We supply testing laboratories that dissolve tablets and weighed samples and make them up to an exact volume.
They need a 250 mL volumetric flask with a wide mouth and a stopper, for daily bench use.

1. It contains 250 mL ±0.20 mL at 20 °C, read at one ring mark, to ASTM E288 Class A. That standard also asks for:
   - a neck bore of 18.5 mm at most at the mark;
   - a mark that runs all round, is 0.6 mm wide at most, and lies at least 45 mm below the top and 10 mm above the bulb;
   - a flask that stands, empty and open, on a 15° slope.
2. Tablets and pipettes up to 15 mm across pass through the neck.
3. The mouth and stopper are ASTM E675 size 19: taper 1:10 on the diameter, 19.7 mm at the wide end, 17 mm long. Each must interchange with other size 19 ware.
4. Full and closed, it is turned over ten times by one hand on the neck, with a finger on the stopper, and does not leak. The stopper then comes out by hand with 40 N at most.
5. At least 15 mL of air stays above the liquid when closed, so that turning it over mixes the contents.
6. It withstands water, ethanol, acetone, acids, bleach, storage at 4 °C and autoclaving open at 121 °C. Nothing may leach into the sample.
7. It drains when racked upside down.
8. Closed, it is no more than 95 mm across and 285 mm high. Empty, with its stopper, it weighs 170 g at most.
9. We need 20,000 a year, at a middle price.
10. The maker is a scientific glassworks. The volume pays for moulds, but not for an automated forming line, and its hot work holds wall thickness only to a few tenths of a millimetre.

## Design

**A fifth of a millilitre sets the shape**

The tolerance is ±0.20 mL, and the user reads it by eye as a height. The surface at the mark must therefore be small. A straight tube at the largest permitted bore, 18.5 mm, has an area of 269 mm² and would need 930 mm of height for 250 mL. A plain 82 mm beaker shape would fit the shelf, but 0.20 mL would move its level by only 0.04 mm. So a bulb holds most of the liquid, and a narrow neck measures the last of it.

The bore must lie between the 15 mm pipette and the 18.5 mm limit. I take 17 mm, an area of 227 mm². One millimetre of level is then 0.227 mL, and the tolerance is ±0.88 mm, which a careful eye can hold. A 15 mm bore would read more finely, but a 15 mm pipette would have no clearance. It would also stretch the scatter described next.

**Every flask gets its own mark**

The mould fixes the outside of the bulb, so any error in wall thickness changes the capacity. The inside of the bulb has about 19,300 mm² of surface, so 0.1 mm more wall takes away 1.9 mL. That is nearly ten times the tolerance, and it lifts the level by 8.5 mm. A ring at a fixed height cannot work with walls that vary by tenths.

Each flask is therefore filled with weighed water and marked at its own level. The neck has to be long enough for the spread. The bulb meets the neck at 87 mm and the rim is at 229 mm, so the standard lets the ring lie from 97 to 184 mm. At 8.5 mm per 0.1 mm, that window accepts mean walls of about 1.7 to 2.7 mm. The air needed for mixing brings the upper limit down to about 2.25 mm, so the nominal wall is 2.0 mm, about midway, which puts the ring near 125 mm.

A flask only 200 mm high would lose 29 mm of neck. The window would shrink to about 0.7 mm of wall, and the air for mixing would fall to some 13 mL. A neck 20 mm longer would still fit the shelf, but the closed, empty flask would then tip at about 15° instead of 16°.

The ring is an etched line 0.4 mm wide and 0.04 mm deep. Its round bottom has a radius of about 0.5 mm, so it does not score the neck as a sharp V would.

**A bulb that stands, pours and drains**

The bulb is 82 mm across at its widest, 26.5 mm above the bench. Keeping the belly low keeps the weight low. The base is pushed up 2.9 mm in the middle, so the flask stands on a ring 49 mm across and cannot rock on a sagging centre.

The upper bulb could run on as a sphere until it met the neck. At the neck its inside would then lie only 13° from level, and the flask would have to be almost upside down before the last liquid left. A straight cone at 32.5° to the axis drains from about 123° of tilt.

**A taper that seals and holds**

The joint sizes are given. What remains open is how the stopper is sealed and held. A plastic plug is the obvious alternative. PTFE resists the chemicals, but it expands about 0.13 mm per metre per degree. Cooled from 20 to 4 °C, a 19 mm plug shrinks by about 0.04 mm while the glass socket hardly moves, so the wedge goes slack in the refrigerator. A plug of the socket's own glass shrinks with it, and adds no second material to the sample.

With the cone's half angle at 2.86° and ground glass rubbing at about 0.4, the plug locks itself:

- A push of 8 N gives a normal force of 8 / (0.05 + 0.4) = 18 N.
- The pull needed to free it is 18 × (0.4 − 0.05) = 6 N.
- Upside down, 200 mm of water on the 17.8 mm tip and the stopper's own weight pull with about 0.7 N.

No clip or gasket is needed. Everything on the stopper above the cone is narrower than the 19.7 mm mouth, so nothing can land on the rim before the cones meet.

The user frees the plug with a twist, estimated at up to 100 N mm. A round, wet knob 18 mm across, at a friction of 0.2, would need a pinch of 28 N for that. An upright disc, 18 mm across and 6 mm thick, lets finger and thumb turn it by its flat faces.

**Glass, and how each piece is formed**

Both pieces are borosilicate glass 3.3. Soda-lime glass expands nearly three times as much, so it is more strained each time it heats and cools in the autoclave.

*Flask.* The bulb is blown while turning in a split mould, which suits a round shape with generous radii. Blowing the neck in the same mould would save a joint, but it would give the neck and socket the bulb's scatter. A socket wall 0.3 mm thin, ground 0.3 mm off centre, would be down to 0.9 mm. So the neck is drawn tube, 20 mm outside with a 1.5 mm wall. Its end is tooled in the flame and it is fused to the bulb.

The socket is ground with 0.3 mm of stock a side. Its finished wall is 1.5 mm, and 1.2 mm is left if the cone runs off centre by all of that stock. Below it the neck swells to 21 mm inside. The grinding cone runs out into this space instead of cutting a step in the 17 mm bore. The rim is a rounded bead 25 mm across, which thickens the edge where knocks land.

*Stopper.* It is pressed solid in a mould that parts in the plane of the disc, so the waist and collar are not undercuts. Its cone is then ground with the same stock.

Nothing is bought in except the glass.

**Order of work**

1. Blow the bulb and trim its mouth.
2. Tool the neck, fuse it on and anneal the flask.
3. Grind and gauge the socket.
4. Fill with weighed water, etch the ring at the level found, and recheck.
5. Press, anneal and grind the stopper.
6. Wash and dry both, then lower the stopper into the socket.

**Check against the brief**

1. *Volume:* to be tested, on every flask by weighed water.
   *Bore and mark:* met, at 17 mm and 0.4 mm wide all round. The nominal ring is 104 mm below the rim and 38 mm above the bulb. Bulbs outside 1.7 to 2.25 mm mean wall are rejected, the upper limit being set by the air in point 5.
   *Slope:* met. The empty, open flask has its centre of mass about 64 mm up and tips at 21°. With the stopper in, this falls to about 16°.
2. *Neck passage:* met, with 2 mm of clearance on a 15 mm pipette.
3. *Joint:* met in its nominal sizes, to be gauged. The rounded mouth leaves about 16.3 mm of the 17 mm in contact. An error of 0.02 mm on the diameter moves the seat by 0.2 mm.
4. *Turning over:* strength is met. The full flask weighs 3.80 N, 116 mm from a grip high on the neck, which gives 441 N mm. The 20/17 mm tube has a section modulus of 375 mm³, so the stress is 1.2 MPa, against a usual working limit near 7 MPa. *One hand:* not shown. That moment is tiring, so users have to try the ten turns with a full flask. A second hand under the base would take most of it, but the brief asks for one; if the trial fails, the buyer must say whether two are allowed.
   *Leakage and release:* to be tested. By the friction sum, a straight push has to reach about 51 N before the plug needs 40 N to free it. Twisting it home wedges it harder for the same push: at the estimated 100 N mm the pull is about 9 N, and the test has to include that twist.
5. *Air:* met at the nominal wall, with about 20 mL. Missed for thick bulbs: above about 2.25 mm mean wall the ring rises past 146 mm and less than 15 mL is left. At the top of the standard's window only about 6 mL would remain. So bulbs above 2.25 mm must be rejected, and the nominal wall is 2.0 mm, about midway between the limits, which leaves 0.25 mm for scatter above it and 0.3 mm below. A nominal 2.1 mm would leave only 0.15 mm above. This wastes more bulbs than the full window would, and a trial run has to show how many.
6. *Chemicals and temperature:* met for the listed liquids, with the stopper out in the autoclave. Hydrofluoric acid and hot alkali would attack the glass and spoil the calibration. Leaching is to be tested, since even this glass can give off traces.
7. *Draining:* met for the inside. Upside down, every inside face from belly to mouth falls towards the mouth. A last drop can hang from the middle of the domed base. Outside, the hollow of the base then faces up and can hold nearly 3 mL of rinse water, which has to be tipped out. A question for the buyer: can the rack's pegs lean by 25°? The hollow is nowhere steeper than 14°, so its water would then have at least 11° of fall and run off by itself.
8. *Size:* met, at 82 mm across and 256.5 mm high.
   *Mass:* met, at about 138 g, and about 148 g with the thickest bulb accepted. A nominal 3 mm wall would have gone over.
9. *Price:* not costed. Filling and marking each flask is the labour to watch. Whether 20,000 a year can be made isn't shown either, until that work is timed.
10. *Maker's limits:* met, except for the bulbs lost under point 5. The work needs moulds, lathes and grinding, and the individual mark absorbs the wall scatter between 1.7 and 2.25 mm.

design.py (build123d, millimetres) builds the pieces and their assembly, and ends with product, the parts list, where each made piece names the folder of its shop programs. Its other words: bodies: what moves as one, the first standing still; joints: a tree, each at 0 in the pose drawn; holds_by: the pair that keeps a setting, or hand, or load; loose: taken away before the rest moves; stops: copies that meet at the end of a range; order: each copy with the way it comes from, and how far; show: about six seconds of the product at work; carries: the load of its use; yearly: how many are made in a year; spec: the ratings, loads, sizes and flows of such a product.

FILE: design.py
"""Class A wide-mouth volumetric flask, 250 mL, with a pennyhead stopper."""

from math import acos, asin, cos, degrees, pi, radians, sin

from build123d import *


GLASS = "borosilicate glass 3.3"

# Ground joint: ASTM E675 flask stopper size 19
JOINT_R = 19.7 / 2
JOINT_L = 17
TAPER = 1 / 10  # on the diameter
RUN_OUT = 2  # rounded length past the small end
LEAD_IN = 0.7  # radius at the mouth and at the plug's shoulder
GRIND_STOCK = 0.3  # a side on both cones, so that they clean up over the scatter of hot work

# Bulb
BODY_R = 82 / 2
BELLY_Z = 26.5
BELLY_CURVE = 31  # below the widest line; above it the belly is a sphere
HEEL_CURVE = 5
DOME_CURVE = 100  # pushed-up base
SHOULDER_ANGLE = 32.5
SEAM_CURVE = 2
BULB_WALL = 2  # nominal; means of 1.7 to 2.25 are accepted

# Neck: drawn tube, with the swelling, socket and rim tooled on its end
HEIGHT = 229
NECK_R = 20 / 2
NECK_WALL = 1.5
BORE_R = NECK_R - NECK_WALL
SWELL_R = 12.5  # to the corner, before rounding
SWELL_FOOT_Z = 200
SWELL_Z = 207.5
SWELL_INSIDE_Z = 207.2  # keeps the wall even
SWELL_CURVE = 5
SWELL_BLEND = 15
THROAT_Z = 211
THROAT_CURVE = 1.5
SOCKET_WALL = 1.5
RIM_R = 25 / 2
BEAD = 2  # radius of the rim's section

# Ring mark: ASTM E288, to contain 250 mL at 20 C
CAPACITY_ML = 250
TOLERANCE_ML = 0.2
MENISCUS_ML = 0.25  # water that stands above the bottom of the meniscus
RING_OVER_BULB = 10  # at least
RING_UNDER_RIM = 45  # at least
RING_W = 0.4
RING_DEPTH = 0.04  # a round-bottomed frosting that leaves no notch in the neck

# Stopper, with heights from the wide end of its cone
TIP_CROWN = 0.5
WAIST_R = 10.5 / 2
WAIST_Z = 3
WAIST_CURVE = 2
COLLAR_R = 8  # to the corner, before rounding
COLLAR_Z = 7
COLLAR_H = 4
COLLAR_CURVE = 1.2
STEM_W = 10.5
HEAD_R = 18 / 2
HEAD_Z = 18.5
HEAD_BLEND = 5
HEAD_T = 6
HEAD_EDGE = 2.5
ROOT_CURVE = 1

# Handling
LIFT = 30
TWIST = 45
NECK_GRIP_Z = 170
SEAT_PUSH = 8  # N
PUSHED_TORQUE = 67  # N mm: what that push wedges the cones to, with ground glass rubbing at 0.4
HOME_TORQUE = 100  # N mm, once a twist under a light push has bedded them in
EASED_TORQUE = 25  # N mm, once twisted free
EASED_PULL = 2.5  # N: what then draws the plug
STOPPER_WEIGHT = 0.2  # N
TILT_MOMENT = 441  # N mm: the full flask weighs 3.80 N, at 116 below the grip


def cone_r(z):
    """Radius of the joint, z above its wide end."""
    return JOINT_R + z * TAPER / 2


def shoulder_z(r, wall=0):
    """Height of the bulb's conical shoulder at a radius."""
    angle = radians(SHOULDER_ANGLE)
    return BELLY_Z + (BODY_R - wall - r * cos(angle)) / sin(angle)


def rounded(start, corners, end):
    """Straight lines from start to end through corners (r, z, radius)."""
    return FilletPolyline(start, *[(r, z) for r, z, _ in corners], end, radius=[c[2] for c in corners])


def bulb_line(wall=0):
    """Dome, heel and belly, a wall's thickness inside the mould."""
    belly = acos((BELLY_Z - HEEL_CURVE) / (BELLY_CURVE - HEEL_CURVE))
    standing_r = BODY_R - BELLY_CURVE + (BELLY_CURVE - HEEL_CURVE) * sin(belly)
    dome = asin(standing_r / (DOME_CURVE + HEEL_CURVE))
    dome_z = (DOME_CURVE + HEEL_CURVE) * (1 - cos(dome))
    with BuildLine() as line:
        arc = JernArc((0, dome_z + wall), (1, 0), DOME_CURVE + wall, -degrees(dome))
        arc = JernArc(arc @ 1, arc % 1, HEEL_CURVE - wall, degrees(dome + belly))
        arc = JernArc(arc @ 1, arc % 1, BELLY_CURVE - wall, 90 - degrees(belly))
        JernArc(arc @ 1, arc % 1, BODY_R - wall, SHOULDER_ANGLE)
    return line.wire()


def outside():
    """Outside of the flask, from the middle of the base to the top of the rim."""
    bulb = bulb_line()
    bead = Vector(RIM_R - BEAD, HEIGHT - BEAD) + Vector(1, -1).normalized() * BEAD
    socket_r = cone_r(-2 * BEAD) + SOCKET_WALL
    with BuildLine() as line:
        add(bulb)
        neck = rounded(bulb @ 1, [
            (NECK_R, shoulder_z(NECK_R), SEAM_CURVE),
            (NECK_R, SWELL_FOOT_Z, SWELL_BLEND),
            (SWELL_R, SWELL_Z, SWELL_CURVE),
            (cone_r(THROAT_Z - HEIGHT) + SOCKET_WALL, THROAT_Z, THROAT_CURVE),
            (socket_r, bead.Y - (bead.X - socket_r), SOCKET_WALL),
        ], bead)
        TangentArc(bead, (RIM_R - BEAD, HEIGHT), tangent=neck % 1)
    return line.wire()


def inside(stock=0):
    """Inside of the flask, from the middle of the base to the top of the rim."""
    bulb, depth, mouth = bulb_line(BULB_WALL), JOINT_L + RUN_OUT, LEAD_IN + stock
    with BuildLine() as line:
        add(bulb)
        neck = rounded(bulb @ 1, [
            (BORE_R, shoulder_z(BORE_R, BULB_WALL), SEAM_CURVE + NECK_WALL),
            (BORE_R, SWELL_FOOT_Z, SWELL_BLEND + NECK_WALL),
            (SWELL_R - NECK_WALL, SWELL_INSIDE_Z, SWELL_CURVE - NECK_WALL),
            (cone_r(-depth) - stock, HEIGHT - depth, THROAT_CURVE + NECK_WALL),
        ], (cone_r(-mouth) - stock, HEIGHT - mouth))
        TangentArc(neck @ 1, (RIM_R - BEAD, HEIGHT), tangent=neck % 1)
    return line.wire()


def ring_z():
    """Upper edge of the ring: where the bottom of the meniscus stands at the nominal volume."""
    line, level = inside(), HEIGHT / 2
    with BuildPart() as water:
        with BuildSketch(Plane.XZ):
            with BuildLine():
                add(line.edges())
                Polyline(line @ 1, (0, HEIGHT), line @ 0)
            make_face()
        revolve(axis=Axis.Z)
        split(bisect_by=Plane.XY.offset(level), keep=Keep.BOTTOM)
    return level + ((CAPACITY_ML - MENISCUS_ML) * 1000 - water.part.volume) / (pi * BORE_R**2)


def ring_groove():
    """Arc that the round edge of the diamond wheel etches into the neck."""
    top = ring_z()
    return ThreePointArc((NECK_R, top - RING_W), (NECK_R - RING_DEPTH, top - RING_W / 2), (NECK_R, top))


def make_flask():
    outer, inner, groove = outside(), inside(), ring_groove()
    with BuildPart() as flask:
        with BuildSketch(Plane.XZ):
            with BuildLine():
                add([outer, inner])
                Line(outer @ 0, inner @ 0)
            make_face()
            with BuildLine():
                add(groove)
                Line(groove @ 1, groove @ 0)
            make_face(mode=Mode.SUBTRACT)
        revolve(axis=Axis.Z)
    return flask.part


def pennyhead():
    """The upright disc that finger and thumb pinch."""
    with BuildPart() as head:
        with BuildSketch(Plane.XZ) as disc:
            with Locations((0, HEAD_Z)):
                Circle(HEAD_R)
            with Locations((0, COLLAR_Z)):
                Rectangle(STEM_W, HEAD_Z - COLLAR_Z, align=(Align.CENTER, Align.MIN))
            fillet(disc.vertices().group_by(Axis.Y)[1], HEAD_BLEND)
        extrude(amount=HEAD_T / 2, both=True)
        fillet(head.faces().filter_by(Plane.XZ).edges().filter_by(lambda e: e.center().Z > COLLAR_Z + 0.1), HEAD_EDGE)
    return head.part


def make_stopper(stock=0):
    head, tip_z = pennyhead(), -JOINT_L - RUN_OUT
    collar_peak_z = COLLAR_Z + COLLAR_H / 2 * COLLAR_R / (COLLAR_R - WAIST_R)
    with BuildPart() as stopper:  # solid
        with BuildSketch(Plane.XZ):
            with BuildLine():
                side = rounded((0, tip_z - TIP_CROWN), [
                    (cone_r(tip_z) + stock, tip_z, RUN_OUT),
                    (JOINT_R + stock, 0, LEAD_IN),
                    (WAIST_R, WAIST_Z, WAIST_CURVE),
                    (WAIST_R, COLLAR_Z - COLLAR_H / 2, COLLAR_CURVE),
                    (COLLAR_R, COLLAR_Z, COLLAR_CURVE),
                ], (0, collar_peak_z))
                Line(side @ 1, side @ 0)
            make_face()
        revolve(axis=Axis.Z)
        add(head)
        fillet(stopper.edges(Select.NEW), ROOT_CURVE)
    return stopper.part


if __name__ == "__main__":
    assembly = Compound(children=[
        Location((0, 0, 0)) * make_flask(),  # Flask-1
        Location((0, 0, HEIGHT)) * make_stopper(),  # Stopper-1
    ])

# The self-locking taper seals, stops and holds the stopper; 0.02 of scatter on the diameter moves its seat by 0.2.
# A push of 8 N stretches the socket by under a micron, so the cones are drawn size on size
CONES = ["Stopper-1", "Flask-1"]
BY_HEAD = {"grip": "Stopper-1", "at": [0, 0, HEIGHT + HEAD_Z], "hold": "Flask-1", "by": [CONES], "source": "worked"}
TWIST_FREE = {**BY_HEAD, "joint": "stopper.turn", "from": 0, "to": TWIST,
              "curve": [[0, 0], [1, HOME_TORQUE], [5, HOME_TORQUE / 2], [TWIST, EASED_TORQUE]]}
DRAW = {**BY_HEAD, "joint": "stopper.slide", "from": 0, "to": LIFT,
        "curve": [[0, EASED_PULL], [0.1, STOPPER_WEIGHT], [LIFT, STOPPER_WEIGHT]]}
BY_NECK = {"grip": "Flask-1", "at": [0, 0, NECK_GRIP_Z], "by": ["weight"], "source": "worked", "from": 0}

product = {
    "name": "Class A volumetric flask, 250 mL, wide mouth",
    "yearly": 20000,
    # Both ground cones are frosted; the finish names only the clear glass round them
    "pieces": {
        "Flask": {"folder": "flask", "material": GLASS, "finish": "clear"},
        "Stopper": {"folder": "stopper", "material": GLASS, "finish": "clear"},
    },
    "bodies": {"flask": ["Flask-1"], "stopper": ["Stopper-1"]},
    "joints": [{"name": "stopper", "type": "turn-slide", "on": "flask", "moves": "stopper", "at": [0, 0, HEIGHT],
                "axis": [0, 0, 1], "range": [0, LIFT], "loose": True, "holds_by": CONES}],
    "stops": [{"joint": "stopper.slide", "at": 0, "between": CONES}],
    "order": [{"put": ["Flask-1"]}, {"put": ["Stopper-1"], "from": [0, 0, 1], "travel": LIFT}],
    "carries": [{"on": ["Flask-1"], "newtons": 2.5}],  # water to the ring
    "show": [
        {"move": {"stopper.turn": TWIST}, "seconds": 1},
        {"move": {"stopper.slide": LIFT}, "seconds": 2},
        {"move": {"stopper.slide": 0}, "seconds": 2},
        {"move": {"stopper.turn": 0}, "seconds": 1},
    ],
    "spec": {
        "size": [2 * BODY_R, 2 * BODY_R, HEIGHT + HEAD_Z + HEAD_R],
        "grams": 138,
        "mates": [["Flask-1", "ASTM E675 size 19 socket"], ["Stopper-1", "ASTM E675 size 19 stopper"]],
        "wetted": ["Flask-1", "Stopper-1"],
        "meets": ["water", "ethanol", "acetone", "acid", "bleach", "autoclave"],  # no hydrofluoric acid; autoclaved open
        "range_c": [4, 121],  # the volume holds at 20 C
        "contains_ml": [CAPACITY_ML - TOLERANCE_ML, CAPACITY_ML + TOLERANCE_ML],
        # mm against N, or degrees against N mm; in the air, the torque is the moment of the weight about the grip
        "acts": [
            {"act": "lift", **BY_NECK, "mate": "bench", "to": 100, "curve": [[0, 0], [1, 1.4], [100, 1.4]]},
            {"act": "twist stopper free", **TWIST_FREE},
            {"act": "ground joint open", **DRAW},
            {"act": "swirl part filled", **BY_NECK, "mate": "solution", "axis": [0, 0, 1], "to": 360,
             "curve": [[0, 45], [360, 45]]},  # 3 N, circling 15 off the plumb line
            {"act": "ground joint close", **BY_HEAD, "joint": "stopper.slide", "from": LIFT, "to": 0,
             "curve": [[LIFT, -STOPPER_WEIGHT], [0.1, -STOPPER_WEIGHT], [0, SEAT_PUSH]]},
            {"act": "twist stopper home", **BY_HEAD, "joint": "stopper.turn", "from": TWIST, "to": 0,
             "curve": [[TWIST, 0], [TWIST - 1, PUSHED_TORQUE], [0, HOME_TORQUE]]},
            {"act": "invert to mix", **BY_NECK, "mate": "solution", "axis": [0, 1, 0], "to": 180,  # a finger on the stopper
             "curve": [[tilt, round(TILT_MOMENT * sin(radians(tilt)))] for tilt in range(0, 181, 30)]},
            {"act": "twist stopper free again", **TWIST_FREE},
            {"act": "ground joint open again", **DRAW},
            {"act": "pour", **BY_NECK, "mate": "beaker", "axis": [0, 1, 0], "to": 130,  # it runs from 80 and is empty at 125
             "curve": [[0, 0], [30, 225], [60, 395], [75, 435], [80, 420], [90, 240], [110, 140], [130, 100]]},
        ],
    },
}
